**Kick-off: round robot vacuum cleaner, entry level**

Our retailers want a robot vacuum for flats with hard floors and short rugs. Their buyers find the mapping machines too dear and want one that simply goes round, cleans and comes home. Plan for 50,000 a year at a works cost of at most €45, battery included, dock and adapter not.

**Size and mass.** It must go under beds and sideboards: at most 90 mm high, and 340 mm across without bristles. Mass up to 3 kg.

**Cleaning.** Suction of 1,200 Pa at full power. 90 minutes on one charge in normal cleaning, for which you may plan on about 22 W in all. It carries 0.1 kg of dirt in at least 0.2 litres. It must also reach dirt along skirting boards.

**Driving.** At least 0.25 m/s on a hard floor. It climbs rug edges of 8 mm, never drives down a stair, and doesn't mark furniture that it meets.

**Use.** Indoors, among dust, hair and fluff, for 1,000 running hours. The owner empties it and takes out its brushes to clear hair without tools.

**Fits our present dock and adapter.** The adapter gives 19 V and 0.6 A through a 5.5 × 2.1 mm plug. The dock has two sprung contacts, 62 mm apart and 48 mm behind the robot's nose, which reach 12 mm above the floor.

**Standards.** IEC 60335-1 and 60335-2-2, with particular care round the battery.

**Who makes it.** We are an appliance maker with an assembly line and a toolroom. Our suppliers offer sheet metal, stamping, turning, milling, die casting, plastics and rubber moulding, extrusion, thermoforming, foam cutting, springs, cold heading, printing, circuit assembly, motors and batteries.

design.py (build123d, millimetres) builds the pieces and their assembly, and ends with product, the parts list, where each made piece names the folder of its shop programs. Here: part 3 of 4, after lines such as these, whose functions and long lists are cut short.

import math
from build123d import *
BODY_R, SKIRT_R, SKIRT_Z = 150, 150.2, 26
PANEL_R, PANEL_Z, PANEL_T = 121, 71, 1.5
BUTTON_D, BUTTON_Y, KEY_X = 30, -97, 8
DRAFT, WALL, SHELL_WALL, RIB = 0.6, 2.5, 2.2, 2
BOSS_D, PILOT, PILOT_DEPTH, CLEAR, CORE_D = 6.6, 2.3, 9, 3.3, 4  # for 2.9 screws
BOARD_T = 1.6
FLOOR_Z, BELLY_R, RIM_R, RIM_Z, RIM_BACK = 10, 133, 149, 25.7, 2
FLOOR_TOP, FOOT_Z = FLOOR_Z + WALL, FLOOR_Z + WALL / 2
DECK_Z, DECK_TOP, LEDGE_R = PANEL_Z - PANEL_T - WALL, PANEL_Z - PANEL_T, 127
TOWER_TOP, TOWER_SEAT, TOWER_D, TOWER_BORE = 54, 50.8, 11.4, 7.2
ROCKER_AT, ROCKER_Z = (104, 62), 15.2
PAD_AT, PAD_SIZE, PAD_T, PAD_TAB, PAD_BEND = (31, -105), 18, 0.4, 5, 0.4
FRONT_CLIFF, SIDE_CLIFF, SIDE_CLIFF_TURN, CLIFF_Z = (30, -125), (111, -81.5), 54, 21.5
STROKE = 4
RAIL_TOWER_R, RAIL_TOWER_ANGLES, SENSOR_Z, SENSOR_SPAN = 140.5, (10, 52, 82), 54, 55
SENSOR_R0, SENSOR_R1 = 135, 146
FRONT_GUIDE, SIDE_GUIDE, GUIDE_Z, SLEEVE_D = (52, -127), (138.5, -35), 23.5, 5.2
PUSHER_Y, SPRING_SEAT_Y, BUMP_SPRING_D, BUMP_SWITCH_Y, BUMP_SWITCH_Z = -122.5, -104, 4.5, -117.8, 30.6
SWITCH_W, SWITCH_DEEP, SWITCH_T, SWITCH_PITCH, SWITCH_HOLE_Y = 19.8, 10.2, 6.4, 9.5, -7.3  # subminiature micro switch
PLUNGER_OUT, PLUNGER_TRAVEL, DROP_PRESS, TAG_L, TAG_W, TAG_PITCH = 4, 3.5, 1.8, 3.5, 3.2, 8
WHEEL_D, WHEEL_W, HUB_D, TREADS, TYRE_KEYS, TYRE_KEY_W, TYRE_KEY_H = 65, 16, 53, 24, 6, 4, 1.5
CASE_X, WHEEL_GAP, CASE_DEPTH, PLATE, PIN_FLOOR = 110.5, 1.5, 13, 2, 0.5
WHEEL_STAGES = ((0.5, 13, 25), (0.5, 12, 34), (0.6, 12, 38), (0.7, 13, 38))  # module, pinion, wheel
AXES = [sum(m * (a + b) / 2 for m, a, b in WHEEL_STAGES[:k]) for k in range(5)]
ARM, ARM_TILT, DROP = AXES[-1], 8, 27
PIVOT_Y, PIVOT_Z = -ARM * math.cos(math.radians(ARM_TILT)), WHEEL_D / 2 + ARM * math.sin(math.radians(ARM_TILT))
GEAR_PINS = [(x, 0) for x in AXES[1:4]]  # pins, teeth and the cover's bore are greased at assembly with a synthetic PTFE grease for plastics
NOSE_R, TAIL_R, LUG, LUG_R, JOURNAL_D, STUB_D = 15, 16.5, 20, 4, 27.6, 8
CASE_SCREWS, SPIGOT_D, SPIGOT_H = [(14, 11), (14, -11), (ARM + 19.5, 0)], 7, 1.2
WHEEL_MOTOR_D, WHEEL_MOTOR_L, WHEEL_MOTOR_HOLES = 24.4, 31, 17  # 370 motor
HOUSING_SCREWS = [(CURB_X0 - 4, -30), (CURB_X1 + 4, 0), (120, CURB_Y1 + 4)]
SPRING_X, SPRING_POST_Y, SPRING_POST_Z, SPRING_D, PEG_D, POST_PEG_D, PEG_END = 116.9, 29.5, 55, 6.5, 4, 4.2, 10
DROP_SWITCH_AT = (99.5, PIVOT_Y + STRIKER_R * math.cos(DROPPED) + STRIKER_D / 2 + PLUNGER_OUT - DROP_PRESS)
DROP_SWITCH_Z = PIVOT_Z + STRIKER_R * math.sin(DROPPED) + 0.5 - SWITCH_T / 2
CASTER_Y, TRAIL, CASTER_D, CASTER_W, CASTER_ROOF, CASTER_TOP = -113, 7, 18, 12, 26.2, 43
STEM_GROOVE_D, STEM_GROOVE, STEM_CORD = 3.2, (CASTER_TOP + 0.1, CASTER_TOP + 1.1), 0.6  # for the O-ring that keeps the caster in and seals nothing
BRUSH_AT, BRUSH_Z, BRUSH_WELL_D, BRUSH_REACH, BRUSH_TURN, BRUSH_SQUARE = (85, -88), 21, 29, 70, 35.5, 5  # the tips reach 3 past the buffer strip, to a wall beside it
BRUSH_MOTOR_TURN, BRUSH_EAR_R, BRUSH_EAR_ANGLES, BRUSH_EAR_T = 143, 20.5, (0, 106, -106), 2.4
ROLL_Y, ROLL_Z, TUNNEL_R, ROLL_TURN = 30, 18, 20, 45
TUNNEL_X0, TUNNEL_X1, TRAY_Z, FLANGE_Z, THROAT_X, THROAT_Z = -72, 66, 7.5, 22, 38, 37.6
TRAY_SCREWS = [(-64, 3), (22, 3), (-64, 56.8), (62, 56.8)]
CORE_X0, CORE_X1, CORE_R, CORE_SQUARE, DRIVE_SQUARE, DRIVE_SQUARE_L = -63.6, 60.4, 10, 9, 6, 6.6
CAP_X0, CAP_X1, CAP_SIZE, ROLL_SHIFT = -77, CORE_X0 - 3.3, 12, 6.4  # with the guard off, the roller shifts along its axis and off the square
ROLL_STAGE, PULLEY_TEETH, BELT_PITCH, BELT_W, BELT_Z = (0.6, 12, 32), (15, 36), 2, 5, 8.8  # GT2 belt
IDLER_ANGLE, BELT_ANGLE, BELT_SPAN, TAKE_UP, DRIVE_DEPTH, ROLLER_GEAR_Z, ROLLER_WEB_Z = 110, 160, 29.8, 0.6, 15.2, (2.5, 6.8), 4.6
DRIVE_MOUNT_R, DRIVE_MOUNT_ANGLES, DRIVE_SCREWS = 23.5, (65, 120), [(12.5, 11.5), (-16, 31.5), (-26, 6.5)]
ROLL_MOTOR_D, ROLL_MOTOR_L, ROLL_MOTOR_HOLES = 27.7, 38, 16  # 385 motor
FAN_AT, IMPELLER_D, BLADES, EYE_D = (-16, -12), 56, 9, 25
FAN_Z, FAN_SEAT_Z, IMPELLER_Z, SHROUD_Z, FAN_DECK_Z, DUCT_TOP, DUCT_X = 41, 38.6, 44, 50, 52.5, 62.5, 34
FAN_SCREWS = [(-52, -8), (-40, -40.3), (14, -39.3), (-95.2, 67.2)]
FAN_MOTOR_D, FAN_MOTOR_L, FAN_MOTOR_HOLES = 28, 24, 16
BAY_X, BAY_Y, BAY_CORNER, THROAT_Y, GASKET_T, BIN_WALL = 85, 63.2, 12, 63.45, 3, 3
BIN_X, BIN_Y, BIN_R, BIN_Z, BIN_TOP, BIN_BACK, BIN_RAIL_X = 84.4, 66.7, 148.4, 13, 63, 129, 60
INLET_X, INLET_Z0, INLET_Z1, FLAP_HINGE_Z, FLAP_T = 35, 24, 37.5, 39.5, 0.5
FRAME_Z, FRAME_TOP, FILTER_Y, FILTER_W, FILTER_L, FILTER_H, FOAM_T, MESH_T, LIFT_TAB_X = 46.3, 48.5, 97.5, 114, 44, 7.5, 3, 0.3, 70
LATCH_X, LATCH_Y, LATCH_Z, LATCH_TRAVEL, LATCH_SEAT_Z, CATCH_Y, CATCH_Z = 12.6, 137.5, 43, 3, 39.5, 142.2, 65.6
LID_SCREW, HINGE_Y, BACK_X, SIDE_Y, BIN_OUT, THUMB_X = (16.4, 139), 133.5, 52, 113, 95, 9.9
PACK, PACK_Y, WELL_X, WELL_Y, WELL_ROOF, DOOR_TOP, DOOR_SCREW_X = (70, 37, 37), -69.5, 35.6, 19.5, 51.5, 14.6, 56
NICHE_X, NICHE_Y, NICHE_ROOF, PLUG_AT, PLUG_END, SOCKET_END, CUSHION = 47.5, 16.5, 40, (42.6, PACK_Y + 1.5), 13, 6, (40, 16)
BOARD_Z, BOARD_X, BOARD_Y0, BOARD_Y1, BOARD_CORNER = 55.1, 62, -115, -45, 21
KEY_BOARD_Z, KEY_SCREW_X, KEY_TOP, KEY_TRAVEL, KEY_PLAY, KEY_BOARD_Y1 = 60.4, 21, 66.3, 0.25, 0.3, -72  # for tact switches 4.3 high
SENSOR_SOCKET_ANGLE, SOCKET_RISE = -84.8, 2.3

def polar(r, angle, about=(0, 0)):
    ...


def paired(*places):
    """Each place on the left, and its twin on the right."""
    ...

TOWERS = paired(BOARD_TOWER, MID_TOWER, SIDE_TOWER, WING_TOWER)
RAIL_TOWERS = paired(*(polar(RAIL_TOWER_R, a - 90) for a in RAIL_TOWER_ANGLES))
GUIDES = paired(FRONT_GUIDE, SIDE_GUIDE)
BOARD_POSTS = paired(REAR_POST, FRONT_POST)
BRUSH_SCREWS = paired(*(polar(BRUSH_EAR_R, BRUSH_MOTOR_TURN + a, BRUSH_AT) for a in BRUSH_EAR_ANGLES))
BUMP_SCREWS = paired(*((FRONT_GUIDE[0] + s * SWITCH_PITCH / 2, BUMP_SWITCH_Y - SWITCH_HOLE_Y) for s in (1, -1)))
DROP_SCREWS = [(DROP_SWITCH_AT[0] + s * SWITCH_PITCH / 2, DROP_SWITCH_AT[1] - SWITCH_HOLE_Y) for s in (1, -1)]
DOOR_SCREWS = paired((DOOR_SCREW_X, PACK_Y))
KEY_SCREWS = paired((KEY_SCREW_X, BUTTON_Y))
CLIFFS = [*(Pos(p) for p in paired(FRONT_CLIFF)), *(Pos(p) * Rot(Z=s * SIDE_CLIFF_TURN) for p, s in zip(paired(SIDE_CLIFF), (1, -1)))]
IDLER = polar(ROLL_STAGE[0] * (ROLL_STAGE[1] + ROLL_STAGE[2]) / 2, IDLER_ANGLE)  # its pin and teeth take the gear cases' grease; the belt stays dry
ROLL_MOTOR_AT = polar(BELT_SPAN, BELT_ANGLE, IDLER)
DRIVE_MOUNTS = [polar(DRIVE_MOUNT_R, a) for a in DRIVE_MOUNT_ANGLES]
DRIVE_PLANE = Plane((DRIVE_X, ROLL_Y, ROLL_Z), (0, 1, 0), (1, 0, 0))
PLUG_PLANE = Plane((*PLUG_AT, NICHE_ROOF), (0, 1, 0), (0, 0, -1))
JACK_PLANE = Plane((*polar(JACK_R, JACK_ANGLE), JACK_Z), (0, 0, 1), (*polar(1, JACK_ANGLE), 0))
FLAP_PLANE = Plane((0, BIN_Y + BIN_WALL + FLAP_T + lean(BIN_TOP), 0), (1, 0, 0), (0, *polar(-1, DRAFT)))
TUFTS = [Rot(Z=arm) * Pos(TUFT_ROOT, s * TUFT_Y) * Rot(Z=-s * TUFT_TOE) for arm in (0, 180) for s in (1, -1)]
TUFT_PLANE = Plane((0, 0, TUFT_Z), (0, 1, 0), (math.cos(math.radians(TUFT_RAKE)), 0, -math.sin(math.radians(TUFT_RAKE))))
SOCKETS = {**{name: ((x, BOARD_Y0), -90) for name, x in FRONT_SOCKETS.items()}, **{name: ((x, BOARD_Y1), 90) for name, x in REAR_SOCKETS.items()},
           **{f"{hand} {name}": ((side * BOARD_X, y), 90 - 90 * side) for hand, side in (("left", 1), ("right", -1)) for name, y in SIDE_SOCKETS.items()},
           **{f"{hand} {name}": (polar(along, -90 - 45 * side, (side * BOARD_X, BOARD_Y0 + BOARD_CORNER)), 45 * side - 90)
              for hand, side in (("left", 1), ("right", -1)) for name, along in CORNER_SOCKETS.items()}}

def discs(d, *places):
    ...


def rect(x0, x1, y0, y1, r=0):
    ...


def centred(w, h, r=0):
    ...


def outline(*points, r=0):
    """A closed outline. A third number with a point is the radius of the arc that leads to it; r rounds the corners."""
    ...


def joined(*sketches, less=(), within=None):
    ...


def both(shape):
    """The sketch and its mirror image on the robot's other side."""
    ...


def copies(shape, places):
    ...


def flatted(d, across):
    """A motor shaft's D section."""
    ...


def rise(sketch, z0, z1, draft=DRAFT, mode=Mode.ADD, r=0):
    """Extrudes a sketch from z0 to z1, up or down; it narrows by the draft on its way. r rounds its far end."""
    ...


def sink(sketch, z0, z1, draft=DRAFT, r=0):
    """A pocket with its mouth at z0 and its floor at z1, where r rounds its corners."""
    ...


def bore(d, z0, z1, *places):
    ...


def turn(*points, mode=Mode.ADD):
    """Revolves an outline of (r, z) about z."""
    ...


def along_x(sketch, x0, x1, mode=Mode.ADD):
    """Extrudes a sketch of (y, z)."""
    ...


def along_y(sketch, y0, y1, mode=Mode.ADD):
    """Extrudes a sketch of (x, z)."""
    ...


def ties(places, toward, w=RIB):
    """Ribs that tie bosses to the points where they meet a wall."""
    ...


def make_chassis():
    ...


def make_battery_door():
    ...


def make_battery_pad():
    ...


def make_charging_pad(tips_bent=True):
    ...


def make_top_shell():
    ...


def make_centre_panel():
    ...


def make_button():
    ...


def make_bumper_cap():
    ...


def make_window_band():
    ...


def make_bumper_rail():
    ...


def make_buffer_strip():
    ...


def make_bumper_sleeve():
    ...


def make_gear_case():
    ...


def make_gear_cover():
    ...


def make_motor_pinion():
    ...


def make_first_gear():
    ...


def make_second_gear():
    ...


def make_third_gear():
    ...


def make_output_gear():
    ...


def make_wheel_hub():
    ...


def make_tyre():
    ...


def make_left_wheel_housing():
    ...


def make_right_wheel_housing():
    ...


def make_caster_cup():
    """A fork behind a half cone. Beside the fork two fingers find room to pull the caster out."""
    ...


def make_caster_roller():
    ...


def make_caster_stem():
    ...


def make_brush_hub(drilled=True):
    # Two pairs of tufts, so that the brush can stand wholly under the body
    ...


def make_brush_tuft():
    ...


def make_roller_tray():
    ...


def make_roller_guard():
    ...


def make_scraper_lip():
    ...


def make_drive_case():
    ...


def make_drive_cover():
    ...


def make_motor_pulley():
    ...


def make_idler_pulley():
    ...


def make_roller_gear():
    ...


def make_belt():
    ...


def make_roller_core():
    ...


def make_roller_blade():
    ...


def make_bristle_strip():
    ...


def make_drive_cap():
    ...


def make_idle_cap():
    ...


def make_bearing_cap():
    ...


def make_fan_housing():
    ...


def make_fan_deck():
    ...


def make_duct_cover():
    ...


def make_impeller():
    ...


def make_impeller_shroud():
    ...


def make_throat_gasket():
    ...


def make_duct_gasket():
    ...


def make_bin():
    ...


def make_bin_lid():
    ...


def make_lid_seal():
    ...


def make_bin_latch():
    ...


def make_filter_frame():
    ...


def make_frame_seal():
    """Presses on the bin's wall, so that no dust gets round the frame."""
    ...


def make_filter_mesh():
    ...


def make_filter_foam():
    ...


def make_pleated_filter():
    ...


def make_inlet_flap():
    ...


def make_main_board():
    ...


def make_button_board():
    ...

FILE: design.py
def make_sensor_board():
    a, b = -90 - SENSOR_SPAN, -90 + SENSOR_SPAN
    with BuildPart() as board:
        rise(outline(polar(SENSOR_R1, a), (*polar(SENSOR_R1, b), -SENSOR_R1), polar(SENSOR_R0, b), (*polar(SENSOR_R0, a), SENSOR_R0)), 0, BOARD_T, 0)
        bore(3.2, 0, BOARD_T, *RAIL_TOWERS[:4])
    return board.part


# ---- Springs and bought parts

def tube(outer, inner, length):
    with BuildPart() as part:
        rise(joined(discs(outer), less=[discs(inner)]), 0, length, 0)
    return part.part


def screw(d, length, head, high, point):
    with BuildPart() as part:
        turn((0, -length), (d / 2 - point[0], -length), (d / 2, point[1] - length), (d / 2, 0), (head / 2, 0), (head / 2, 0.5 * high), (0.32 * head, high), (0, high))
        sink(joined(centred(0.5 * head, 0.13 * head), centred(0.13 * head, 0.5 * head)), high, 0.4 * high, 0)
    return part.part


def make_tapping_screw(d, length):
    return screw(d, length, 1.9 * d, 0.83 * d, (0.4 * d, 0.8 * d))


def make_machine_screw(d, length):
    head, high = {2.5: (5, 2.1), 3: (5.6, 2.4)}[d]
    return screw(d, length, head, high, (0.12 * d, 0.12 * d))


def make_dowel(d, length):
    with BuildPart() as pin:
        Cylinder(d / 2, length, align=(Align.CENTER, Align.CENTER, Align.MIN))
        chamfer(pin.edges().filter_by(GeomType.CIRCLE), d / 10)
    return pin.part


def make_o_ring(bore_d, cord):
    with BuildPart() as ring:
        Torus((bore_d + cord) / 2, cord / 2)
    return ring.part


def motor_can(d, length, boss, shaft, holes, thread):
    """A motor's can, its face on z = 0."""
    with BuildPart() as can:
        rise(discs(d), -length, 0, 0)
        chamfer(can.edges().filter_by(GeomType.CIRCLE), 0.6)
        rise(discs(boss), -length - 1.5, 1.6, 0)
        rise(copies(centred(0.5, 2.6), [Pos(s * (d / 2 - 3), 0) for s in (1, -1)]), -length - 3, -length, 0)
        bore(shaft + 0.1, -length - 2, 2)
        bore(thread, 0, -4, (0, holes / 2), (0, -holes / 2))
    return can.part


def make_wheel_motor():
    back = -WHEEL_MOTOR_L - 2
    with BuildPart() as motor:
        add(motor_can(WHEEL_MOTOR_D, WHEEL_MOTOR_L, 6.2, 2, WHEEL_MOTOR_HOLES, 3))
        rise(joined(discs(WHEEL_MOTOR_D - 1), less=[discs(3)]), back - 1, back, 0)
        rise(rect(7.4, 10.4, -2, 2), back - 5, back - 1, 0)  # Hall sensor
        rise(rect(-10.4, -7.2, -4.5, 4.5), back - 5, back - 1, 0)  # socket
    return motor.part


def motor_shaft(d, z0, z1, flat_from, across):
    with BuildPart() as shaft:
        rise(discs(d), z0, flat_from, 0)
        rise(flatted(d, across), flat_from, z1, 0)
    return shaft.part


def make_wheel_rotor():
    back = -WHEEL_MOTOR_L - 7
    with BuildPart() as rotor:
        add(motor_shaft(2, back, 7.5, 2.3, 1.7))
        rise(discs(13), back, back + 3, 0)  # encoder magnet
    return rotor.part

def make_brush_gearmotor():
    with BuildPart() as unit:
        rise(discs(32), 0, 11, 0)
        ears = [polar(BRUSH_EAR_R, a) for a in BRUSH_EAR_ANGLES]
        rise(joined(ties(ears, [polar(14, a) for a in BRUSH_EAR_ANGLES], 7), less=[discs(CLEAR, *ears)]), 0, BRUSH_EAR_T, 0)
        rise(discs(9.7), -2.2, 0, 0)
        rise(discs(24.4, (3.5, 0)), 11, 29, 0)
        rise(discs(6, (3.5, 0)), 29, 30.2, 0)
        bore(7.3, -2.2, 6)
    return unit.part


def make_brush_shaft():
    with BuildPart() as shaft:
        rise(discs(7.2), 16 - BRUSH_Z, 5.8, 0)
        rise(centred(BRUSH_SQUARE, BRUSH_SQUARE, 0.4), 9 - BRUSH_Z, 16 - BRUSH_Z, 0)
        bore(2.5, 9 - BRUSH_Z, 17 - BRUSH_Z)
    return shaft.part


def make_micro_switch():
    with BuildPart() as switch:
        rise(rect(-SWITCH_W / 2, SWITCH_W / 2, -SWITCH_DEEP, 0, 0.8), 0, SWITCH_T, 0)
        along_y(copies(centred(0.5, TAG_W), [Pos(k * TAG_PITCH, SWITCH_T / 2) for k in (-1, 0, 1)]), -SWITCH_DEEP - TAG_L, -SWITCH_DEEP)
        bore(2.4, 0, SWITCH_T, *paired((SWITCH_PITCH / 2, SWITCH_HOLE_Y)))
        along_y(Pos(0, SWITCH_T / 2) * centred(3.1, 2.1), -PLUNGER_TRAVEL - 3, 0, Mode.SUBTRACT)
    return switch.part


def make_plunger():
    with BuildPart() as plunger:
        along_y(Pos(0, SWITCH_T / 2) * centred(3, 2), -3, PLUNGER_OUT)
    return plunger.part


def make_key_switch():
    with BuildPart() as key:
        rise(centred(6, 6, 0.4), 0, 3.4, 0)
        bore(3.3, 3.4, 1.2 - KEY_TRAVEL)
    return key.part


def make_key_plunger():
    with BuildPart() as plunger:
        rise(discs(3.2), 1.2, KEY_TOP - KEY_BOARD_Z - BOARD_T, 0)
    return plunger.part


def snap_barbs(x, catch, way):
    """Two barbs on a snap-in part's short sides; they catch at z = catch and lead in along way."""
    along_y(both(outline((x - 0.2, catch), (x + 0.55, catch), (x - 0.2, catch + way * 2.5))), -1.5, 1.5)


def make_cliff_sensor():
    with BuildPart() as sensor:
        rise(centred(12, 6), -6.5, 0, 0)
        rise(centred(14.6, 7.4, 0.8), 0, 3.6, 0)
        snap_barbs(6, -RIB - 0.05, -1)
        bore(3.4, -6.5, -5.5, (3, 0), (-3, 0))
    return sensor.part


def make_rocker_switch():
    with BuildPart() as switch:
        rise(centred(21, 15), 0, 2, 0)
        along_y(outline((-8.3, 2), (8.3, 2), (8.3, 5.1), (0, 3.3), (-8.3, 3)), -5, 5)
        rise(centred(19, 12.7), -11, 0, 0)
        rise(both(rect(3.1, 3.9, -2.4, 2.4)), -17.1, -11, 0)
        snap_barbs(9.5, -RIB - 0.05, -1)
    return switch.part


def make_jack():
    with BuildPart() as jack:
        turn((0, -13), (3.25, -13), (3.25, -8), (4, -8), (4, 0), (5, 0), (5, 2), (2.85, 2), (2.85, -7.5), (1, -7.5), (1, 0.5), (0, 0.5))
    return jack.part


def make_jack_nut():
    with BuildPart() as nut:
        with BuildSketch():
            RegularPolygon(6.5, 6, major_radius=False)
            Circle(4, mode=Mode.SUBTRACT)
        extrude(amount=4)
    return nut.part


def make_battery_socket():
    with BuildPart() as socket:
        rise(centred(12, 8), -SOCKET_END, 6, 0)
        rise(centred(14.6, 8), 0, 1, 0)
        snap_barbs(6, -RIB - 0.05, -1)
        sink(centred(10.2, 6.2), 6, -1, 0)
        sink(centred(14, 3.4), 1.4, 4, 0)
    return socket.part


def make_battery_plug():
    with BuildPart() as plug:
        rise(centred(10, 6), -1, 6, 0)
        rise(centred(12, 8, 0.8), 6, PLUG_END, 0)
        snap_barbs(5, 3.95, -1)
        rise(both(rect(5, 7, -2.5, 2.5)), 7, PLUG_END - 1, 0)  # pinched, these pads draw the barbs in
    return plug.part


def make_battery_pack():
    with BuildPart() as pack:
        along_x(rect(-PACK[1] / 2, PACK[1] / 2, 0, PACK[2], 9), -PACK[0] / 2, PACK[0] / 2)
    return pack.part


# ---- Where the units stand

def arm_place(side):
    """The gear case's frame; side is 1 on the left, -1 on the right."""
    return Location(Plane((side * CASE_X, PIVOT_Y, PIVOT_Z), (0, *polar(1, -ARM_TILT)), (side, 0, 0)))


def spring_ends(side):
    """The suspension spring's ends: the wire of its hooks, behind the arm's peg and behind the chassis's post."""
    lug = Vector(side * SPRING_X, *polar(LUG, 90 - ARM_TILT, (PIVOT_Y, PIVOT_Z)))
    post = Vector(side * SPRING_X, SPRING_POST_Y, SPRING_POST_Z + SPRING_D / 2 + 0.2)
    way = (post - lug).normalized()
    return lug - way * (PEG_D + SUSPENSION_WIRE) / 2, post + way * (POST_PEG_D + SUSPENSION_WIRE) / 2


SUSPENSION_WIRE, HOOK_EYE_D, BUMP_WIRE, LATCH_WIRE, LATCH_SPRING_D = 1, 4.4, 0.35, 0.45, 5
SUSPENSION_L = (spring_ends(1)[1] - spring_ends(1)[0]).length
BUMP_SPRING_L, BUMP_SPRING_Z = SPRING_SEAT_Y - PUSHER_Y, RIM_Z + BUMP_SPRING_D / 2 + 0.35
LATCH_SPRING_L = BIN_TOP - 2 - LATCH_SEAT_Z


def make_suspension_spring():
    eye = (POST_PEG_D + SUSPENSION_WIRE) / 2
    with BuildPart() as spring:
        add(tube(SPRING_D, SPRING_D - 2 * SUSPENSION_WIRE, SUSPENSION_L))
        along_y(discs(HOOK_EYE_D, (0, eye)), -SPRING_D, SPRING_D, Mode.SUBTRACT)
        along_x(discs(HOOK_EYE_D, (0, SUSPENSION_L - eye)), -SPRING_D, SPRING_D, Mode.SUBTRACT)
    return spring.part


def make_bumper_spring():
    return tube(BUMP_SPRING_D, BUMP_SPRING_D - 2 * BUMP_WIRE, BUMP_SPRING_L)


def make_latch_spring():
    return tube(LATCH_SPRING_D, LATCH_SPRING_D - 2 * LATCH_WIRE, LATCH_SPRING_L)


def down(places, z):
    """Screws driven from above."""
    return [Pos(x, y, z) for x, y in places]


def up(places, z):
    """Screws driven from below."""
    return [Pos(x, y, z) * Rot(X=180) for x, y in places]


if __name__ == "__main__":
    SIDES = (1, -1)
    arms = [arm_place(side) for side in SIDES]
    axles = [arm * Pos(ARM, 0) for arm in arms]
    drive = Location(DRIVE_PLANE)
    roller_axis = Pos(0, ROLL_Y, ROLL_Z) * Rot(Y=90)
    roller = roller_axis * Rot(Z=ROLL_TURN)
    roller_motor = drive * Pos(ROLL_MOTOR_AT) * Rot(Z=BELT_ANGLE)
    caster = Pos(0, CASTER_Y)
    caster_axle = caster * Pos(0, TRAIL, CASTER_D / 2) * Rot(Y=90)
    brush_motors = [Pos(*at, BRUSH_Z) * Rot(Z=turned) for at, turned in zip(paired(BRUSH_AT), (BRUSH_MOTOR_TURN, 180 - BRUSH_MOTOR_TURN))]
    brushes = [Pos(at) * Rot(Z=side * BRUSH_TURN) for at, side in zip(paired(BRUSH_AT), SIDES)]
    fan_motor = Pos(*FAN_AT, FAN_SEAT_Z) * Rot(Z=90)
    switches = [at * Rot(Z=180) for at in down(paired(DROP_SWITCH_AT), DROP_SWITCH_Z) + down(paired((FRONT_GUIDE[0], BUMP_SWITCH_Y)), BUMP_SWITCH_Z)]
    keys = down(paired((KEY_X, BUTTON_Y)), KEY_BOARD_Z + BOARD_T)

    gear_case, gear_cover, hub, tyre, output_gear = make_gear_case(), make_gear_cover(), make_wheel_hub(), make_tyre(), make_output_gear()
    pinion, first_gear, second_gear, third_gear = make_motor_pinion(), make_first_gear(), make_second_gear(), make_third_gear()
    wheel_motor, wheel_rotor, gear_pin, suspension_spring = make_wheel_motor(), make_wheel_rotor(), make_dowel(2, 13.8), make_suspension_spring()
    gearmotor, brush_shaft, brush_hub, tuft = make_brush_gearmotor(), make_brush_shaft(), make_brush_hub(), make_brush_tuft()
    blade, bristles, sleeve, bumper_spring, pad = make_roller_blade(), make_bristle_strip(), make_bumper_sleeve(), make_bumper_spring(), make_charging_pad()
    switch, plunger, key, key_plunger, cliff = make_micro_switch(), make_plunger(), make_key_switch(), make_key_plunger(), make_cliff_sensor()
    outer_ring, inner_ring, lid_seal = tube(16, 10.8, 5), tube(10.6, 8, 5), make_lid_seal()
    screw_9, screw_13, screw_22 = (make_tapping_screw(2.9, length) for length in (9.5, 13, 22))
    small_6, small_9, small_13 = (make_tapping_screw(2.2, length) for length in (6.5, 9.5, 13))
    m3, m25, m25_long = make_machine_screw(3, 5), make_machine_screw(2.5, 5), make_machine_screw(2.5, 8)

    assembly = Compound(children=[
        Pos() * make_chassis(),  # Chassis-1
        Pos() * make_top_shell(),  # Top shell-1
        Pos(Z=DECK_TOP) * make_centre_panel(),  # Centre panel-1
        Pos(0, BUTTON_Y) * make_button(),  # Button-1
        Pos(Z=KEY_BOARD_Z) * make_button_board(),  # Button board-1
        *[at * key for at in keys],  # Key switch
        *[at * key_plunger for at in keys],  # Key plunger
        *[at * small_6 for at in up(KEY_SCREWS, KEY_BOARD_Z)],  # Button board screw
        *[at * screw_9 for at in up(TOWERS, TOWER_SEAT)],  # Shell screw
        Pos() * make_bumper_cap(),  # Bumper cap-1
        Pos() * make_window_band(),  # Window band-1
        Pos() * make_bumper_rail(),  # Bumper rail-1
        Pos() * make_buffer_strip(),  # Buffer strip-1
        Pos(Z=SENSOR_Z) * make_sensor_board(),  # Sensor board-1
        *[at * screw_13 for at in up(RAIL_TOWERS, SENSOR_Z - SHELL_WALL)],  # Bumper screw
        *[at * sleeve for at in down(GUIDES, GUIDE_Z - 1.5)],  # Bumper sleeve
        *[at * screw_13 for at in up(GUIDES, GUIDE_Z - 1.5)],  # Sleeve screw
        *[Pos(side * FRONT_GUIDE[0], PUSHER_Y, BUMP_SPRING_Z) * Rot(X=-90) * bumper_spring for side in SIDES],  # Bumper spring
        *[at * switch for at in switches],  # Micro switch
        *[at * plunger for at in switches],  # Switch plunger
        *[at * small_13 for at in up(paired(*DROP_SCREWS), DROP_SWITCH_Z) + down(BUMP_SCREWS, BUMP_SWITCH_Z + SWITCH_T)],  # Switch screw
        *[at * gear_case for at in arms],  # Gear case
        *[at * Pos(Z=CASE_DEPTH) * gear_cover for at in arms],  # Gear cover
        *[arm * at * small_9 for arm in arms for at in down(CASE_SCREWS, CASE_DEPTH + 0.1)],  # Gear case screw
        *[at * wheel_motor for at in arms],  # Wheel motor
        *[at * wheel_rotor for at in arms],  # Wheel rotor
        *[arm * Pos(0, s * WHEEL_MOTOR_HOLES / 2, PLATE) * m3 for arm in arms for s in SIDES],  # Wheel motor screw
        *[at * pinion for at in arms],  # Motor pinion
        *[at * Pos(AXES[1], 0) * first_gear for at in arms],  # First gear
        *[at * Pos(AXES[2], 0) * second_gear for at in arms],  # Second gear
        *[at * Pos(AXES[3], 0) * third_gear for at in arms],  # Third gear
        *[arm * at * gear_pin for arm in arms for at in down(GEAR_PINS, PIN_FLOOR)],  # Gear pin
        *[at * output_gear for at in axles],  # Output gear
        *[at * Pos(Z=-5) * outer_ring for at in (*axles, drive)],  # Bearing outer ring
        *[at * Pos(Z=-5) * inner_ring for at in (*axles, drive)],  # Bearing inner ring
        *[at * hub for at in axles],  # Wheel hub
        *[at * Pos(Z=-WHEEL_GAP - WHEEL_W / 2) * tyre for at in axles],  # Tyre
        *[at * Pos(Z=-14.2) * Rot(X=180) * screw_9 for at in axles],  # Wheel screw
        *[Plane(a, Vector(1, 0, 0).cross(b - a), b - a).location * suspension_spring for a, b in map(spring_ends, SIDES)],  # Suspension spring
        Pos() * make_left_wheel_housing(),  # Left wheel housing-1
        Pos() * make_right_wheel_housing(),  # Right wheel housing-1
        *[at * screw_9 for at in down(paired(*HOUSING_SCREWS), PIVOT_Z + SHELL_WALL)],  # Housing screw
        caster * make_caster_cup(),  # Caster cup-1
        caster * make_caster_stem(),  # Caster stem-1
        caster * Pos(Z=STEM_GROOVE[0] + STEM_CORD / 2) * make_o_ring(STEM_GROOVE_D, STEM_CORD),  # Caster ring-1
        caster_axle * make_caster_roller(),  # Caster roller-1
        caster_axle * Pos(Z=-8) * make_dowel(3, 16),  # Caster axle-1
        *[at * gearmotor for at in brush_motors],  # Brush gearmotor
        *[at * Pos(Z=BRUSH_Z) * brush_shaft for at in brushes],  # Brush shaft
        *[at * screw_9 for at in down(BRUSH_SCREWS, BRUSH_Z + BRUSH_EAR_T)],  # Gearmotor screw
        *[at * brush_hub for at in brushes],  # Brush hub
        *[at * place * tuft for at in brushes for place in TUFTS],  # Brush tuft
        *[at * m25_long for at in up(paired(BRUSH_AT), 7)],  # Brush screw
        Pos() * make_roller_tray(),  # Roller tray-1
        *[at * screw_9 for at in down(TRAY_SCREWS, FLANGE_Z + RIB)],  # Tray screw
        Pos() * make_roller_guard(),  # Roller guard-1
        Pos() * make_scraper_lip(),  # Scraper lip-1
        drive * make_drive_case(),  # Drive case-1
        drive * Pos(Z=DRIVE_DEPTH) * make_drive_cover(),  # Drive cover-1
        *[drive * at * screw_9 for at in down(DRIVE_MOUNTS, PLATE)],  # Drive case screw
        *[drive * at * small_9 for at in down(DRIVE_SCREWS, DRIVE_DEPTH + PLATE)],  # Drive cover screw
        roller_motor * motor_can(ROLL_MOTOR_D, ROLL_MOTOR_L, 10, 2.3, ROLL_MOTOR_HOLES, 2.5),  # Roller motor-1
        drive * Pos(ROLL_MOTOR_AT) * motor_shaft(2.3, -ROLL_MOTOR_L - 1.5, 14.6, 7.6, 2),  # Roller rotor-1
        *[roller_motor * Pos(0, s * ROLL_MOTOR_HOLES / 2, PLATE) * m25 for s in SIDES],  # Roller motor screw
        drive * Pos(ROLL_MOTOR_AT) * make_motor_pulley(),  # Motor pulley-1
        drive * Pos(IDLER) * make_idler_pulley(),  # Idler pulley-1
        drive * Pos(*IDLER, PIN_FLOOR - PLATE) * make_dowel(3, 17.8),  # Idler pin-1
        drive * make_belt(),  # Belt-1
        drive * make_roller_gear(),  # Roller gear-1
        roller * make_roller_core(),  # Roller core-1
        *[roller * Rot(Z=turned) * blade for turned in (90, 270)],  # Roller blade
        *[roller * Rot(Z=turned) * bristles for turned in (0, 180)],  # Bristle strip
        roller * Pos(Z=CORE_X1) * make_drive_cap(),  # Drive cap-1
        roller * Pos(Z=CORE_X0) * Rot(X=180) * make_idle_cap(),  # Idle cap-1
        roller * Pos(Z=CORE_X0 - 7.5) * make_dowel(3, 10),  # Roller pin-1
        roller_axis * Pos(Z=CAP_X1) * Rot(X=180) * make_bearing_cap(),  # Bearing cap-1
        roller * Pos(Z=CAP_X1 - 3.5) * tube(7, 4.5, 3),  # Cap bearing outer ring-1
        roller * Pos(Z=CAP_X1 - 3.5) * tube(4.3, 3, 3),  # Cap bearing inner ring-1
        Pos() * make_fan_housing(),  # Fan housing-1
        Pos() * make_fan_deck(),  # Fan deck-1
        Pos(Z=DUCT_TOP) * make_duct_cover(),  # Duct cover-1
        fan_motor * motor_can(FAN_MOTOR_D, FAN_MOTOR_L - 2, 8, 3, FAN_MOTOR_HOLES, 2.5),  # Fan motor-1
        fan_motor * motor_shaft(3, 1 - FAN_MOTOR_L, SHROUD_Z - FAN_SEAT_Z, IMPELLER_Z - FAN_SEAT_Z, 2.5),  # Fan rotor-1
        *[fan_motor * Pos(0, s * FAN_MOTOR_HOLES / 2, RIB) * m25 for s in SIDES],  # Fan motor screw
        Pos(*FAN_AT, IMPELLER_Z) * Rot(Z=90) * make_impeller(),  # Impeller-1
        Pos(*FAN_AT, SHROUD_Z) * make_impeller_shroud(),  # Impeller shroud-1
        *[at * screw_22 for at in down(FAN_SCREWS, FAN_DECK_Z + RIB)],  # Fan screw
        Pos(0, THROAT_Y + GASKET_T) * Rot(X=90) * make_throat_gasket(),  # Throat gasket-1
        Pos(0, BAY_Y + GASKET_T) * Rot(X=90) * make_duct_gasket(),  # Duct gasket-1
        Pos() * make_bin(),  # Bin-1
        Pos() * make_bin_lid(),  # Bin lid-1
        *[at * small_9 for at in down(paired(LID_SCREW), BIN_TOP)],  # Lid screw
        *[at * lid_seal for at in (Pos(Z=BIN_TOP - FOAM_T), Pos(Z=BIN_TOP) * Rot(Y=180))],  # Lid seal
        Pos() * make_bin_latch(),  # Bin latch-1
        Pos(0, LATCH_Y, LATCH_SEAT_Z) * make_latch_spring(),  # Latch spring-1
        Pos() * make_filter_frame(),  # Filter frame-1
        Pos(Z=FRAME_TOP) * make_frame_seal(),  # Frame seal-1
        Pos(Z=FRAME_TOP) * make_filter_mesh(),  # Filter mesh-1
        Pos(Z=FRAME_TOP + MESH_T) * make_filter_foam(),  # Filter foam-1
        Pos(Z=FRAME_TOP + MESH_T + FOAM_T) * make_pleated_filter(),  # Pleated filter-1
        Pos() * make_inlet_flap(),  # Inlet flap-1
        Pos(0, PACK_Y, FLOOR_TOP) * make_battery_pack(),  # Battery pack-1
        PLUG_PLANE.location * make_battery_socket(),  # Battery socket-1
        PLUG_PLANE.location * make_battery_plug(),  # Battery plug-1
        Pos(0, PACK_Y, WELL_ROOF - FOAM_T) * make_battery_pad(),  # Battery pad-1
        Pos() * make_battery_door(),  # Battery door-1
        *[at * screw_9 for at in up(DOOR_SCREWS, FLOOR_Z + 2.5)],  # Door screw
        Pos(Z=BOARD_Z) * make_main_board(),  # Main board-1
        *[at * screw_9 for at in down(BOARD_POSTS, BOARD_Z + BOARD_T)],  # Board screw
        *[at * pad for at in down(paired(PAD_AT), FLOOR_Z)],  # Charging pad
        *[at * Pos(Z=CLIFF_Z) * cliff for at in CLIFFS],  # Cliff sensor
        Pos(*ROCKER_AT, ROCKER_Z) * Rot(X=180) * make_rocker_switch(),  # Power switch-1
        JACK_PLANE.location * Pos(Z=0.05) * make_jack(),  # Charging jack-1
        JACK_PLANE.location * Pos(Z=-WALL - 4.05) * make_jack_nut(),  # Jack nut-1
    ])

    def made(name, material, finish, **more):
        return {name: {"folder": name.lower().replace(" ", "_"), "material": material, "finish": finish, **more}}

    def tapped(d, pitch, holes, z0, z1):
        return [{"male": False, "d": d, "pitch": pitch, "from": [0, y, z0], "to": [0, y, z1]} for y in {holes / 2, -holes / 2}]

    def each(name, *numbers):
        return [f"{name}-{n}" for n in numbers]

    def first(name, count):
        return each(name, *range(1, count + 1))

    def put(copies_, way, travel, **more):
        return {"put": copies_ if isinstance(copies_, list) else [copies_], "from": list(way), "travel": travel, **more}

    def start(copy):
        return {"put": [copy]}

    def hinge(name, on, place, axis=(1, 0, 0), **more):
        return {"name": name, "type": "hinge", "on": on, "moves": name, "at": list(place.position), "axis": list(axis), **more}

    def slide(name, on, at, axis, reach, **more):
        return {"name": name, "type": "slide", "on": on, "moves": name, "at": list(at), "axis": list(axis), "range": reach, **more}

    def lead(socket, kind, colours, *way, body="frame", carried=1, side=1, apart=None):
        """Cores that lie side by side from a part on body, by way of (point, heading), to a socket of the main board.

        colours: one for each pin, None where this run has no core. carried: the points that move with body. side = -1 mirrors the way.
        apart: the step from one of the part's terminals to the next.
        """
        (mouth, facing), (d, pitch, inset) = SOCKETS[socket], kind
        stations = [(Vector(side * x, y, z), Vector(side * u, v, w).normalized()) for (x, y, z), (u, v, w) in way]
        stations.append((Vector(*polar(-inset, facing, mouth), BOARD_Z + BOARD_T + SOCKET_RISE), Vector(*polar(-1, facing))))
        across = [Vector(*polar(1, facing + 90))]
        for (_, a), (_, b) in reversed(list(zip(stations, stations[1:]))):
            across.insert(0, across[0] - (a + b) * across[0].dot(a) / (1 + a.dot(b)))
        pins, cores = [pin for pin, colour in enumerate(colours) if colour], []
        for rank, pin in enumerate(pins):
            place = rank - (len(pins) - 1) / 2
            offsets = [aside * place * (d + 0.1) for aside in across[:-1]] + [across[-1] * (pin - (len(colours) - 1) / 2) * pitch]
            if apart:
                offsets[0] = Vector(apart) * place
            cores.append({"d": d, "finish": colours[pin], "through": [
                [body if k < carried else "frame", list(at + offsets[k]), list(heading)] for k, (at, heading) in enumerate(stations)]})
        return cores

    def pack_core(place, colour):
        """One core of the pack's own lead. It runs from the far end along a lower corner, so the pack comes right out before it is unplugged."""
        (x, y), aside, end = PLUG_AT, place * (VH[0] + 0.1), PACK[0] / 2
        corner = (PACK_Y + WELL_Y - 1.1 + min(aside, 0), FLOOR_TOP + 1 + max(aside, 0))
        way = (((-end, PACK_Y + 2 + aside, 26), RIGHT), ((-end - 8, corner[0] - 7, corner[1] + 5), (0, 0.85, -0.5)), ((2 - end, *corner), LEFT), ((end - 1, *corner), LEFT),
               ((x + aside, corner[0] - 8, corner[1] + 1), AHEAD), ((x, y + place * VH[1], NICHE_ROOF - PLUG_END), ABOVE))
        return {"d": VH[0], "finish": colour, "through": [["frame", list(at), list(Vector(heading).normalized())] for at, heading in way]}

    ABOVE, BELOW, AHEAD, BEHIND, LEFT, RIGHT = (0, 0, 1), (0, 0, -1), (0, -1, 0), (0, 1, 0), (1, 0, 0), (-1, 0, 0)
    GLOSS, MATT, BLACK, WHITE, GREY, RED, BLUE = (f"#{colour} plastic" for colour in ("2c2b33", "3f3e48", "1e1e21", "ecebe4", "8b8f99", "c0281e", "1f57c4"))
    GH, PH, VH = (0.8, 1.25, 0), (1.1, 2, 2), (1.8, 3.96, 0)  # JST plugs for 28, 24 and 20 AWG: core, pitch, way into the socket
    WHEEL_MOTOR = "370 DC motor 12 V 4300 rpm 0.35 A with magnetic encoder"
    ROLL_MOTOR, FAN_MOTOR = "385 DC motor 14.4 V 7700 rpm 8 W", "brushless motor 28 x 24 with driver 14.4 V 16000 rpm 20 W"
    GEARMOTOR, MICRO, KEY = "DC gear motor 12 V 150 rpm 40:1 1.5 W", "micro switch 30 V 0.1 A with sprung plunger", "tact switch 6 x 6 x 4.3, 12 V 50 mA, 3.2 N"
    TAG_Y, TAG_TOP = SWITCH_DEEP + TAG_L / 2, (SWITCH_T + TAG_W) / 2
    DROP_LEAD = (DROP_SWITCH_AT[0] - TAG_PITCH / 2, DROP_SWITCH_AT[1] + TAG_Y + 1, DROP_SWITCH_Z + TAG_TOP)
    BUMP_LEAD = (FRONT_GUIDE[0] + TAG_PITCH / 2, BUMP_SWITCH_Y + TAG_Y, BUMP_SWITCH_Z + TAG_TOP)
    HANDS = (("left", 1, 1), ("right", 2, -1))
    GEARS = ("rotor", "first gear", "second gear", "third gear", "wheel")

    def wheel_module(hand, n, side):
        out, inward = (side, 0, 0), (-side, 0, 0)
        return [{"group": f"{hand} module", "steps": [
            start(f"Gear case-{n}"),
            put([f"Bearing outer ring-{n}", f"Bearing inner ring-{n}"], inward, 12),
            put([f"Wheel motor-{n}", f"Wheel rotor-{n}"], inward, 35),
            put(each("Wheel motor screw", 2 * n - 1, 2 * n), out, 20),
            put(f"Motor pinion-{n}", out, 15),
            put(each("Gear pin", 3 * n - 2, 3 * n - 1, 3 * n), out, 16),
            *(put(f"{gear}-{n}", out, 16) for gear in ("First gear", "Third gear", "Second gear")),
            put(f"Output gear-{n}", out, 30),
            put(f"Gear cover-{n}", out, 10),
            put(each("Gear case screw", 3 * n - 2, 3 * n - 1, 3 * n), out, 15),
            {"group": f"{hand} wheel", "steps": [start(f"Wheel hub-{n}"), put(f"Tyre-{n}", out, 20)]},
            put(f"@{hand} wheel", inward, 40),
            put(f"Wheel screw-{n}", inward, 15)]},
            put(f"@{hand} module", ABOVE, 70),
            {"group": f"{hand} housing", "steps": [
                start(f"{hand.title()} wheel housing-1"),
                put([f"Micro switch-{n}", f"Switch plunger-{n}"], BELOW, 25, path=[[2 * side, 0, 0], [0, 0, -25]]),
                put(each("Switch screw", n, n + 2), BELOW, 25)]},
            put(f"@{hand} housing", ABOVE, 30)]

    def side_brush(hand, n, side):
        return [{"group": f"{hand} brush", "steps": [
            start(f"Brush hub-{n}"),
            *(put(f"Brush tuft-{4 * n - 3 + k}", (brushes[n - 1] * place * TUFT_PLANE.location).z_axis.direction, 12) for k, place in enumerate(TUFTS))]},
            put(f"@{hand} brush", BELOW, 20)]

    product = {
        "name": "Round robot vacuum cleaner",
        "yearly": 50000,
        "pieces": {
            **made("Chassis", "ABS V0", BLACK), **made("Battery door", "ABS V0", BLACK), **made("Battery pad", "foam", "dark grey foam"),
            **made("Charging pad", "brass C260", "nickel", set=True),
            **made("Top shell", "ABS V0", GLOSS), **made("Centre panel", "acrylic", MATT), **made("Button", "PC", MATT),
            **made("Bumper cap", "ABS", GLOSS), **made("Bumper rail", "ABS", GLOSS), **made("Window band", "PC", "#3b343a plastic"),
            **made("Buffer strip", "rubber EPDM", "#2a292c rubber"), **made("Bumper sleeve", "acetal (POM)", WHITE),
            **made("Gear case", "PA6-GF30", BLACK), **made("Gear cover", "acetal (POM)", BLACK),
            **made("Motor pinion", "PA6", WHITE), **made("First gear", "acetal (POM)", WHITE), **made("Second gear", "PA6", WHITE),
            **made("Third gear", "acetal (POM)", WHITE), **made("Output gear", "PA6", WHITE),
            **made("Wheel hub", "PA6-GF30", BLACK), **made("Tyre", "TPE", "#4a4b4e rubber"),
            **made("Left wheel housing", "PA6-GF30", BLACK), **made("Right wheel housing", "PA6-GF30", BLACK),
            **made("Caster cup", "acetal (POM)", BLACK), **made("Caster roller", "PA6", WHITE), **made("Caster stem", "cold-heading steel C10C", "zinc steel"),
            **made("Brush hub", "PA6", GREY),
            **made("Roller tray", "ABS", BLACK), **made("Roller guard", "ABS", GREY), **made("Scraper lip", "TPE", "black rubber"),
            **made("Drive case", "PA6-GF30", BLACK), **made("Drive cover", "PA6-GF30", BLACK),
            **made("Motor pulley", "acetal (POM)", WHITE), **made("Idler pulley", "acetal (POM)", WHITE), **made("Roller gear", "PA6", WHITE),
            **made("Roller core", "PVC", GREY), **made("Roller blade", "rubber EPDM", "#8b8f99 rubber"),
            **made("Drive cap", "ABS", GREY), **made("Idle cap", "ABS", GREY), **made("Bearing cap", "ABS", GREY),
            **made("Fan housing", "PBT-GF30", GREY), **made("Fan deck", "PBT-GF30", GREY), **made("Duct cover", "PBT-GF30", GREY),
            **made("Impeller", "PBT-GF30", WHITE), **made("Impeller shroud", "PBT-GF30", WHITE),
            **made("Throat gasket", "foam", "dark grey foam"), **made("Duct gasket", "foam", "dark grey foam"),
            **made("Bin", "PC", GLOSS), **made("Bin lid", "PP", BLACK), **made("Lid seal", "foam", "dark grey foam"), **made("Bin latch", "acetal (POM)", GREY),
            **made("Filter frame", "PC", GREY), **made("Frame seal", "foam", "dark grey foam"), **made("Filter foam", "foam", "black foam"),
            **made("Inlet flap", "rubber NR", "black rubber", flexible=True),
            **made("Suspension spring", "spring steel", "zinc steel"), **made("Bumper spring", "stainless steel 304", "stainless steel"),
            **made("Latch spring", "stainless steel 304", "stainless steel"),
            **made("Main board", "FR4", "green"), **made("Button board", "FR4", "green"), **made("Sensor board", "FR4", "green"),
            "Wheel motor": {"bought": WHEEL_MOTOR, "finish": "zinc steel", "grams": 61, "threads": tapped(3, 0.5, WHEEL_MOTOR_HOLES, 0, -4)},
            "Wheel rotor": {"bought": WHEEL_MOTOR, "finish": "steel", "grams": 3},
            "Roller motor": {"bought": ROLL_MOTOR, "finish": "zinc steel", "grams": 78, "threads": tapped(2.5, 0.45, ROLL_MOTOR_HOLES, 0, -4)},
            "Roller rotor": {"bought": ROLL_MOTOR, "finish": "steel", "grams": 1.8},
            "Fan motor": {"bought": FAN_MOTOR, "finish": "zinc steel", "grams": 64, "threads": tapped(2.5, 0.45, FAN_MOTOR_HOLES, 0, -4)},
            "Fan rotor": {"bought": FAN_MOTOR, "finish": "steel", "grams": 1.8},
            "Brush gearmotor": {"bought": GEARMOTOR, "finish": "#d8b032 plastic", "grams": 60},
            "Brush shaft": {"bought": GEARMOTOR, "finish": "steel", "grams": 4, "threads": tapped(2.5, 0.45, 0, 9 - BRUSH_Z, 17 - BRUSH_Z)},
            "Brush tuft": {"bought": "nylon bristle tuft 2.2 x 66", "finish": "black plastic", "material": "PA6", "grams": 0.2},
            "Bristle strip": {"bought": "nylon strip brush 12 x 124", "finish": "black plastic", "material": "PA6", "grams": 3},
            "Belt": {"bought": "toothed belt GT2 112 x 5", "finish": "black rubber", "material": "rubber CR", "grams": 0.7},
            "Filter mesh": {"bought": "nylon filter mesh 114 x 44", "finish": "white plastic", "material": "PA6", "grams": 0.5},
            "Pleated filter": {"bought": "pleated E11 air filter 114 x 44 x 7.5 with foam edge", "finish": "white paper", "grams": 8},
            "Battery socket": {"bought": "3-way panel connector 10 A, socket", "finish": "white plastic", "material": "PA6", "grams": 1.5},
            "Battery plug": {"bought": "3-way connector 10 A, plug with squeeze latches", "finish": "white plastic", "material": "PA6", "grams": 1.5},

            "Battery pack": {"bought": "lithium-ion battery pack 4S1P 18650 14.4 V 2600 mAh with protection board and thermistor", "finish": BLUE, "grams": 205},
            "Micro switch": {"bought": MICRO, "finish": "black plastic", "grams": 1.6}, "Switch plunger": {"bought": MICRO, "finish": "red plastic", "grams": 0.1},
            "Key switch": {"bought": KEY, "finish": "black plastic", "grams": 0.2}, "Key plunger": {"bought": KEY, "finish": "black plastic", "grams": 0.05},
            "Cliff sensor": {"bought": "snap-in infrared reflective sensor 3.3 V 20 mA", "finish": "black plastic", "grams": 1.5},
            "Power switch": {"bought": "SWITCH rocker"}, "Charging jack": {"bought": "JACK 5.5x2.1"}, "Jack nut": {"bought": "ISO4035 M8x1"},
            "Bearing outer ring": {"bought": "BEARING 688"}, "Bearing inner ring": {"bought": "BEARING 688"},
            "Cap bearing outer ring": {"bought": "BEARING 683"}, "Cap bearing inner ring": {"bought": "BEARING 683"},
            "Gear pin": {"bought": "needle roller DIN 5402 2 x 13.8", "finish": "steel", "material": "bearing steel 100Cr6", "grams": 0.34},
            "Idler pin": {"bought": "needle roller DIN 5402 3 x 17.8", "finish": "steel", "material": "bearing steel 100Cr6", "grams": 1}, "Caster ring": {"bought": "ORING 3.2x0.6"},
            "Roller pin": {"bought": "pin 3 x 10, knurled at one end", "finish": "steel", "material": "steel C45", "grams": 0.5},
            "Caster axle": {"bought": "pin 3 x 16, knurled at one end", "finish": "steel", "material": "steel C45", "grams": 0.9},
            **{f"{use} screw": {"bought": "TAPPING 2.9x9.5"} for use in ("Shell", "Wheel", "Housing", "Gearmotor", "Tray", "Drive case", "Door", "Board")},
            **{f"{use} screw": {"bought": "TAPPING 2.2x9.5"} for use in ("Gear case", "Drive cover", "Lid")},
            "Bumper screw": {"bought": "TAPPING 2.9x13"}, "Sleeve screw": {"bought": "TAPPING 2.9x13"}, "Fan screw": {"bought": "TAPPING 2.9x22"},
            "Switch screw": {"bought": "TAPPING 2.2x13"}, "Button board screw": {"bought": "TAPPING 2.2x6.5"},
            # The machine screws come with a locking patch on their thread, which the standard's name leaves out
            "Wheel motor screw": {"bought": "ISO7045 M3x5"}, "Roller motor screw": {"bought": "ISO7045 M2.5x5"},
            "Fan motor screw": {"bought": "ISO7045 M2.5x5"}, "Brush screw": {"bought": "ISO7045 M2.5x8"},
        },
        "bodies": {
            "frame": ["Chassis-1"],
            **{name: members for hand, n, _ in HANDS for name, members in {
                f"{hand} arm": [f"Gear case-{n}", f"Gear cover-{n}", f"Wheel motor-{n}", f"Bearing outer ring-{n}", *each("Wheel motor screw", 2 * n - 1, 2 * n),
                                *each("Gear pin", 3 * n - 2, 3 * n - 1, 3 * n), *each("Gear case screw", 3 * n - 2, 3 * n - 1, 3 * n)],
                f"{hand} wheel": [f"{piece}-{n}" for piece in ("Tyre", "Wheel hub", "Output gear", "Bearing inner ring", "Wheel screw")],
                f"{hand} third gear": [f"Third gear-{n}"], f"{hand} second gear": [f"Second gear-{n}"], f"{hand} first gear": [f"First gear-{n}"],
                f"{hand} rotor": [f"Wheel rotor-{n}", f"Motor pinion-{n}"],
                f"{hand} drop switch": [f"Switch plunger-{n}"], f"{hand} bump switch": [f"Switch plunger-{n + 2}"],
                f"{hand} brush": [f"Brush shaft-{n}", f"Brush hub-{n}", f"Brush screw-{n}", *each("Brush tuft", *range(4 * n - 3, 4 * n + 1))]}.items()},
            "caster": ["Caster cup-1", "Caster stem-1", "Caster ring-1", "Caster axle-1"], "caster roller": ["Caster roller-1"],
            "roller": ["Roller core-1", *first("Roller blade", 2), *first("Bristle strip", 2), "Drive cap-1", "Idle cap-1", "Roller pin-1",
                       "Cap bearing inner ring-1", "Roller gear-1", "Bearing inner ring-3"],
            "idler": ["Idler pulley-1"], "roller rotor": ["Roller rotor-1", "Motor pulley-1"],
            "fan": ["Fan rotor-1", "Impeller-1", "Impeller shroud-1"],
            "bumper": ["Bumper rail-1", "Bumper cap-1", "Window band-1", "Buffer strip-1", "Sensor board-1", *first("Bumper screw", 6), *first("Bumper sleeve", 4), *first("Sleeve screw", 4)],
            # The button only rests on the two sprung plungers, and rocks to press either one; here the three slide as one
            "button": ["Button-1", *first("Key plunger", 2)],
            "bin": ["Bin-1", "Bin lid-1", *first("Lid seal", 2), *first("Lid screw", 2), "Latch spring-1", "Filter frame-1", "Frame seal-1", "Filter mesh-1", "Filter foam-1",
                    "Pleated filter-1", "Inlet flap-1"],
            "latch": ["Bin latch-1"],
        },
        "joins": [
            # Panel, strip, foams, mesh and flap are stuck on with adhesive tape, which is drawn with no thickness
            ["Centre panel-1", "Top shell-1", "glue"], ["Buffer strip-1", "Bumper rail-1", "glue"], ["Battery pad-1", "Chassis-1", "glue"],
            ["Throat gasket-1", "Roller tray-1", "glue"], ["Duct gasket-1", "Fan deck-1", "glue"], ["Filter mesh-1", "Filter frame-1", "glue"], ["Inlet flap-1", "Bin-1", "glue"],
            ["Frame seal-1", "Filter frame-1", "glue"], ["Impeller-1", "Fan rotor-1", "glue"],
            ["Drive cap-1", "Roller core-1", "glue"], ["Idle cap-1", "Roller core-1", "glue"],
            # Ultrasonic welds; the ridges that melt into them are left out
            ["Duct cover-1", "Fan deck-1", "weld"], ["Impeller shroud-1", "Impeller-1", "weld"],
            ["Battery socket-1", "Chassis-1", "snap"], ["Battery plug-1", "Battery socket-1", "snap"],
            ["Scraper lip-1", "Roller guard-1", "overmould"],
            ["Roller guard-1", "Roller tray-1", "snap"], ["Roller guard-1", "Chassis-1", "snap"], ["Power switch-1", "Chassis-1", "snap"],
            *([sensor, "Chassis-1", "snap"] for sensor in first("Cliff sensor", 4)),
            *([contact, "Chassis-1", "stake"] for contact in first("Charging pad", 2)),  # their tabs are folded over
            *([seal, "Bin-1", "glue"] for seal in first("Lid seal", 2)),
            *([tact, "Button board-1", "solder"] for tact in first("Key switch", 2)),
            *([f"{a}-{n}", f"{b}-{n}", "press"] for n in (1, 2) for a, b in (
                ("Motor pinion", "Wheel rotor"), ("Bearing outer ring", "Gear case"), ("Bearing inner ring", "Output gear"), ("Tyre", "Wheel hub"))),
            *([f"Gear pin-{k + 1}", f"Gear case-{k // 3 + 1}", "press"] for k in range(6)),
            *([f"Brush tuft-{k + 1}", f"Brush hub-{k // 4 + 1}", "glue"] for k in range(8)),
            ["Bearing outer ring-3", "Drive case-1", "press"], ["Bearing inner ring-3", "Roller gear-1", "press"],
            *([f"{a}-1", f"{b}-1", "press"] for a, b in (
                ("Caster stem", "Caster cup"), ("Caster axle", "Caster cup"), ("Motor pulley", "Roller rotor"), ("Idler pin", "Drive case"),
                ("Roller pin", "Idle cap"), ("Cap bearing outer ring", "Bearing cap"), ("Cap bearing inner ring", "Roller pin"))),
        ],
        "joints": [
            *(joint for (hand, n, side), arm in zip(HANDS, arms) for joint in (
                hinge(f"{hand} arm", "frame", arm, (-1, 0, 0), range=[0, DROP], lifted=True),
                *(hinge(f"{hand} {gear}", f"{hand} arm", arm * Pos(x, 0)) for gear, x in zip(GEARS, AXES)),
                hinge(f"{hand} brush", "frame", brushes[n - 1] * Pos(Z=BRUSH_Z), ABOVE),
                slide(f"{hand} drop switch", "frame", switches[n - 1].position, BEHIND, [0, PLUNGER_TRAVEL]),
                slide(f"{hand} bump switch", "frame", switches[n + 1].position, BEHIND, [0, PLUNGER_TRAVEL]))),
            # The caster also pulls out downward, by squeezing its O-ring through the bore; only its swivel is a joint
            hinge("caster", "frame", caster * Pos(Z=CASTER_ROOF), ABOVE), hinge("caster roller", "caster", caster_axle),
            hinge("roller", "frame", drive), hinge("idler", "frame", drive * Pos(IDLER)), hinge("roller rotor", "frame", drive * Pos(ROLL_MOTOR_AT)),
            hinge("fan", "frame", fan_motor, ABOVE),
            slide("bumper", "frame", (0, FRONT_GUIDE[1], SKIRT_Z), BEHIND, [0, STROKE]),
            slide("button", "frame", (0, BUTTON_Y, PANEL_Z), BELOW, [-KEY_PLAY, KEY_TRAVEL], holds_by=["Key plunger-1", "Key switch-1"]),
            slide("bin", "frame", (0, BIN_Y, BIN_Z), BEHIND, [0, BIN_OUT], comes_out=True, after={"latch": LATCH_TRAVEL}),
            slide("latch", "bin", (0, LATCH_Y, LATCH_Z), BELOW, [0, LATCH_TRAVEL]),
        ],
        "stops": [
            *(stop for hand, n, _ in HANDS for stop in (
                {"joint": f"{hand} arm", "at": 0, "between": [f"Gear cover-{n}", f"{hand.title()} wheel housing-1"]},
                {"joint": f"{hand} arm", "at": DROP, "between": [f"Gear case-{n}", "Chassis-1"]})),
            {"joint": "bumper", "at": 0, "between": ["Bumper sleeve-1", "Chassis-1"]}, {"joint": "bumper", "at": STROKE, "between": ["Bumper sleeve-1", "Chassis-1"]},
            {"joint": "button", "at": -KEY_PLAY, "between": ["Button-1", "Top shell-1"]}, {"joint": "button", "at": KEY_TRAVEL, "between": ["Key plunger-1", "Key switch-1"]},
            {"joint": "bin", "at": 0, "between": ["Bin-1", "Throat gasket-1"]},  # it can be pushed 0.6 further, to the chassis, so that the latch drops in
            {"joint": "latch", "at": 0, "between": ["Bin latch-1", "Bin lid-1"]}, {"joint": "latch", "at": LATCH_TRAVEL, "between": ["Bin latch-1", "Bin-1"]},
        ],
        "couples": [
            *({"follows": f"{hand} {GEARS[k]}", "drive": f"{hand} {GEARS[k + 1]}", "ratio": -WHEEL_STAGES[k][2] / WHEEL_STAGES[k][1], "between": [f"{a}-{n}", f"{b}-{n}"]}
              for hand, n, _ in HANDS
              for k, a, b in ((3, "Third gear", "Output gear"), (2, "Second gear", "Third gear"), (1, "First gear", "Second gear"), (0, "Motor pinion", "First gear"))),
            {"follows": "idler", "drive": "roller", "ratio": -ROLL_STAGE[2] / ROLL_STAGE[1], "between": ["Idler pulley-1", "Roller gear-1"]},
            {"follows": "roller rotor", "drive": "idler", "between": ["Motor pulley-1", "Idler pulley-1"], "belt": "Belt-1"},
        ],
        "followers": [follower for hand, n, _ in HANDS for follower in (
            {"joint": f"{hand} drop switch", "between": [f"Switch plunger-{n}", f"Gear case-{n}"], "toward": -1},
            {"joint": f"{hand} bump switch", "between": [f"Switch plunger-{n + 2}", "Bumper rail-1"], "toward": -1})],
        "springs": [
            *(spring for hand, n, side in HANDS for spring in (
                {"copy": f"Suspension spring-{n}", "from": [f"{hand} arm", list(spring_ends(side)[0])], "to": ["frame", list(spring_ends(side)[1])]},
                {"copy": f"Bumper spring-{n}", "from": ["bumper", [side * FRONT_GUIDE[0], PUSHER_Y, BUMP_SPRING_Z]], "to": ["frame", [side * FRONT_GUIDE[0], SPRING_SEAT_Y, BUMP_SPRING_Z]]})),
            {"copy": "Latch spring-1", "from": ["bin", [0, LATCH_Y, LATCH_SEAT_Z]], "to": ["latch", [0, LATCH_Y, LATCH_SEAT_Z + LATCH_SPRING_L]]},
        ],
        "rolls": {"along": list(AHEAD), "wheels": [["left wheel", "Tyre-1"], ["right wheel", "Tyre-2"], ["caster roller", "Caster roller-1"]]},
        "drives": [
            *(axis for hand, n, _ in HANDS for axis in (
                {"joint": f"{hand} wheel", "by": [f"Wheel motor-{n}", f"Wheel rotor-{n}"], "rated": 0.18, "peak": 0.6, "speed": 510},
                {"joint": f"{hand} brush", "by": [f"Brush gearmotor-{n}", f"Brush shaft-{n}"], "rated": 0.03, "peak": 0.1, "speed": 900})),
            {"joint": "roller", "by": ["Roller motor-1", "Roller rotor-1"], "rated": 0.045, "peak": 0.16, "speed": 7150},
            {"joint": "fan", "by": ["Fan motor-1", "Fan rotor-1"], "rated": 0.009, "peak": 0.012, "speed": 96000},
        ],
        "tools": [{"on": "Bin-1", "at": [0, FILTER_Y, FRAME_Z / 2], "payload_kg": 0.1}],
        "limbs": [
            {"name": "flap", "of": "Inlet flap-1", "box": [[-INLET_X - 5, BIN_Y, BIN_Z], [INLET_X + 5, BIN_Y + 6, FLAP_HINGE_Z]],
             "at": list(FLAP_PLANE.from_local_coords((0, FLAP_HINGE_Z, 0))), "axis": list(LEFT), "range": [0, 70]},
            {"name": "lid", "of": "Bin lid-1", "box": [[-BAY_X, BAY_Y, FRAME_Z], [BAY_X, HINGE_Y, BIN_TOP + 3]],
             "at": [0, HINGE_Y, BIN_TOP + RIB], "axis": list(RIGHT), "range": [0, 100], "after": {"latch": LATCH_TRAVEL, "bin": BIN_OUT}},
        ],
        # Rails: the pack gives 14.4 V (12 to 16.8) through its protection board, the plug in its well, a 5 A fuse and the rocker switch,
        #   which cuts every drive. The controller sheds stalled drives above 4 A in all. A regulator gives 3.3 V, 60 mA for logic and sensors.
        #   In normal cleaning: fan 11 W (throttled by PWM), roller 5, wheels 2 x 1.7, brushes 2 x 1, logic 0.8: 22 W, for 90 minutes on 90 % of the pack's 37 Wh.
        #   With every motor at its full rating it takes 39 W, for 50 minutes.
        #   With the switch on, a 19 V, 0.6 A adapter charges the pack by the jack or the floor pads, through a charger chip that needs neither pack nor controller to start.
        # Wheel motors: a DRV8870 bridge each, limited to 1.2 A; their Hall encoders share the five-core "wheel" leads.
        # Side brushes (0.4 A stalled) and roller (cut at 2 A): low-side MOSFETs with shunts and flywheel diodes, on the "brush" and "roller" leads.
        # Fan: its own driver, 1.4 A at most; supply, PWM and tacho on the "fan" lead.
        # Cliff and obstacle sensors: pulsed emitters and ADC inputs, on the "cliff" and "sensors" leads. Drop and bump switches, keys: inputs with pull-ups.
        "cables": [
            *(core for hand, n, side in HANDS for cores in (
                lead(f"{hand} wheel", PH, (WHITE, BLUE, BLACK, BLUE, RED), ((74.5, -64, 41.5), AHEAD), ((74.5, -72.5, 50), ABOVE), body=f"{hand} arm", side=side),
                lead(f"{hand} drop", GH, (WHITE, BLACK), (DROP_LEAD, (-0.6, 0, 1)), ((86, -32, 61.5), (-1, -0.2, -0.1)), ((75, -44, 59), (-0.5, -1, 0)), side=side, apart=(side * TAG_PITCH, 0, 0)),
                lead(f"{hand} brush", PH, (RED, BLACK), ((78, -83, 50), ABOVE), side=side),
                lead(f"{hand} side cliff", GH, (RED, WHITE, BLACK), ((108, -79.3, 23.5), (-0.8, 0.6, 0)), ((104, -76.5, 33), ABOVE), ((92, -91, 56), (-0.6, -0.7, 0.3)),
                     ((64, -108, 60), RIGHT), side=side),
                lead(f"{hand} bump", GH, (WHITE, BLACK), (BUMP_LEAD, ABOVE), ((54, -116, 51), (-0.2, -0.2, 1)), side=side, apart=(side * TAG_PITCH, 0, 0)),
                lead(f"{hand} cliff", GH, (RED, WHITE, BLACK), ((30, -124, 25.1), ABOVE), ((21, -124, 51), ABOVE), side=side),
                lead("pads", GH, (None, RED) if side > 0 else (BLACK, None), ((23.4, -105, 12.9), ABOVE), ((23, -112, 47), (0, -0.8, 1)), ((15, -124, 53), (-1, -0.4, 0.4)),
                     ((8 * side + 2, -125.5, 57.5), (-0.3, 0.2, 0.2)), side=side))
              for core in cores),
            # Service loops: the bumper is plugged in while it stands 70 ahead, the top shell while it stands on edge beside the chassis
            *lead("sensors", GH, (RED, *[WHITE] * 5, BLACK), ((*polar(SENSOR_R0, SENSOR_SOCKET_ANGLE), SENSOR_Z + BOARD_T + SOCKET_RISE), BEHIND), ((12, -129, 54), (0, 0.5, -1)),
                  ((12, -119, 47.5), (0, 1, -0.3)), ((12, -111, 38), (0, 0.4, -1)), ((12, -102, 31.5), BEHIND), ((11, -94.5, 42), ABOVE), ((6, -103, 52.5), (-0.5, -1, 0)),
                  ((-4, -119, 52.5), (-0.4, -1, 0)), ((-6, -123.5, 56), ABOVE),
                  body="bumper", carried=2, apart=(GH[1], 0, 0)),
            *lead("keys", GH, (RED, *[WHITE] * 4, BLACK), ((0, KEY_BOARD_Y1, KEY_BOARD_Z + BOARD_T + 2), BEHIND), ((0, -48, 63), BEHIND), ((-10, -38, 63), RIGHT),
                  ((-30, -36.5, 63), (-1, 0.25, 0)), ((-48, -27, 60), (-0.8, 0.6, 0)), ((-66, 0, 60), BEHIND), ((-66, 30, 59), BEHIND), ((-55, 42, 58.5), LEFT), ((-44, 30, 58), AHEAD),
                  ((-43, -16, 58), AHEAD), ((-32, -32, 58.5), (0.7, -0.7, 0)), apart=(GH[1], 0, 0)),
            *(pack_core(place, colour) for place, colour in zip((-1, 0, 1), (RED, WHITE, BLACK))),
            *lead("battery", VH, (RED, WHITE, BLACK), ((*PLUG_AT, NICHE_ROOF + SOCKET_END), ABOVE), ((43, -56, 51.3), BEHIND), ((37, -41, 46.5), (-0.7, 0.7, -0.1)),
                  ((28, -34.5, 53), (-0.2, 0, 1)), apart=(0, VH[1], 0)),
            *lead("roller", PH, (RED, None), ((28.5, -12.7, 45.6), ABOVE), ((24.5, -24, 59), (-0.5, -1, 0))),
            *lead("roller", PH, (None, BLACK), ((28.5, 7.7, 38.2), ABOVE), ((26, 0, 59), (-0.2, -1, 0)), ((21, -24, 60), (-0.4, -1, 0))),
            *lead("fan", PH, (WHITE, BLUE, BLACK, RED), ((-29, -17.2, 28), (-0.9, -0.4, 0)), ((-49.5, -28, 44), ABOVE)),
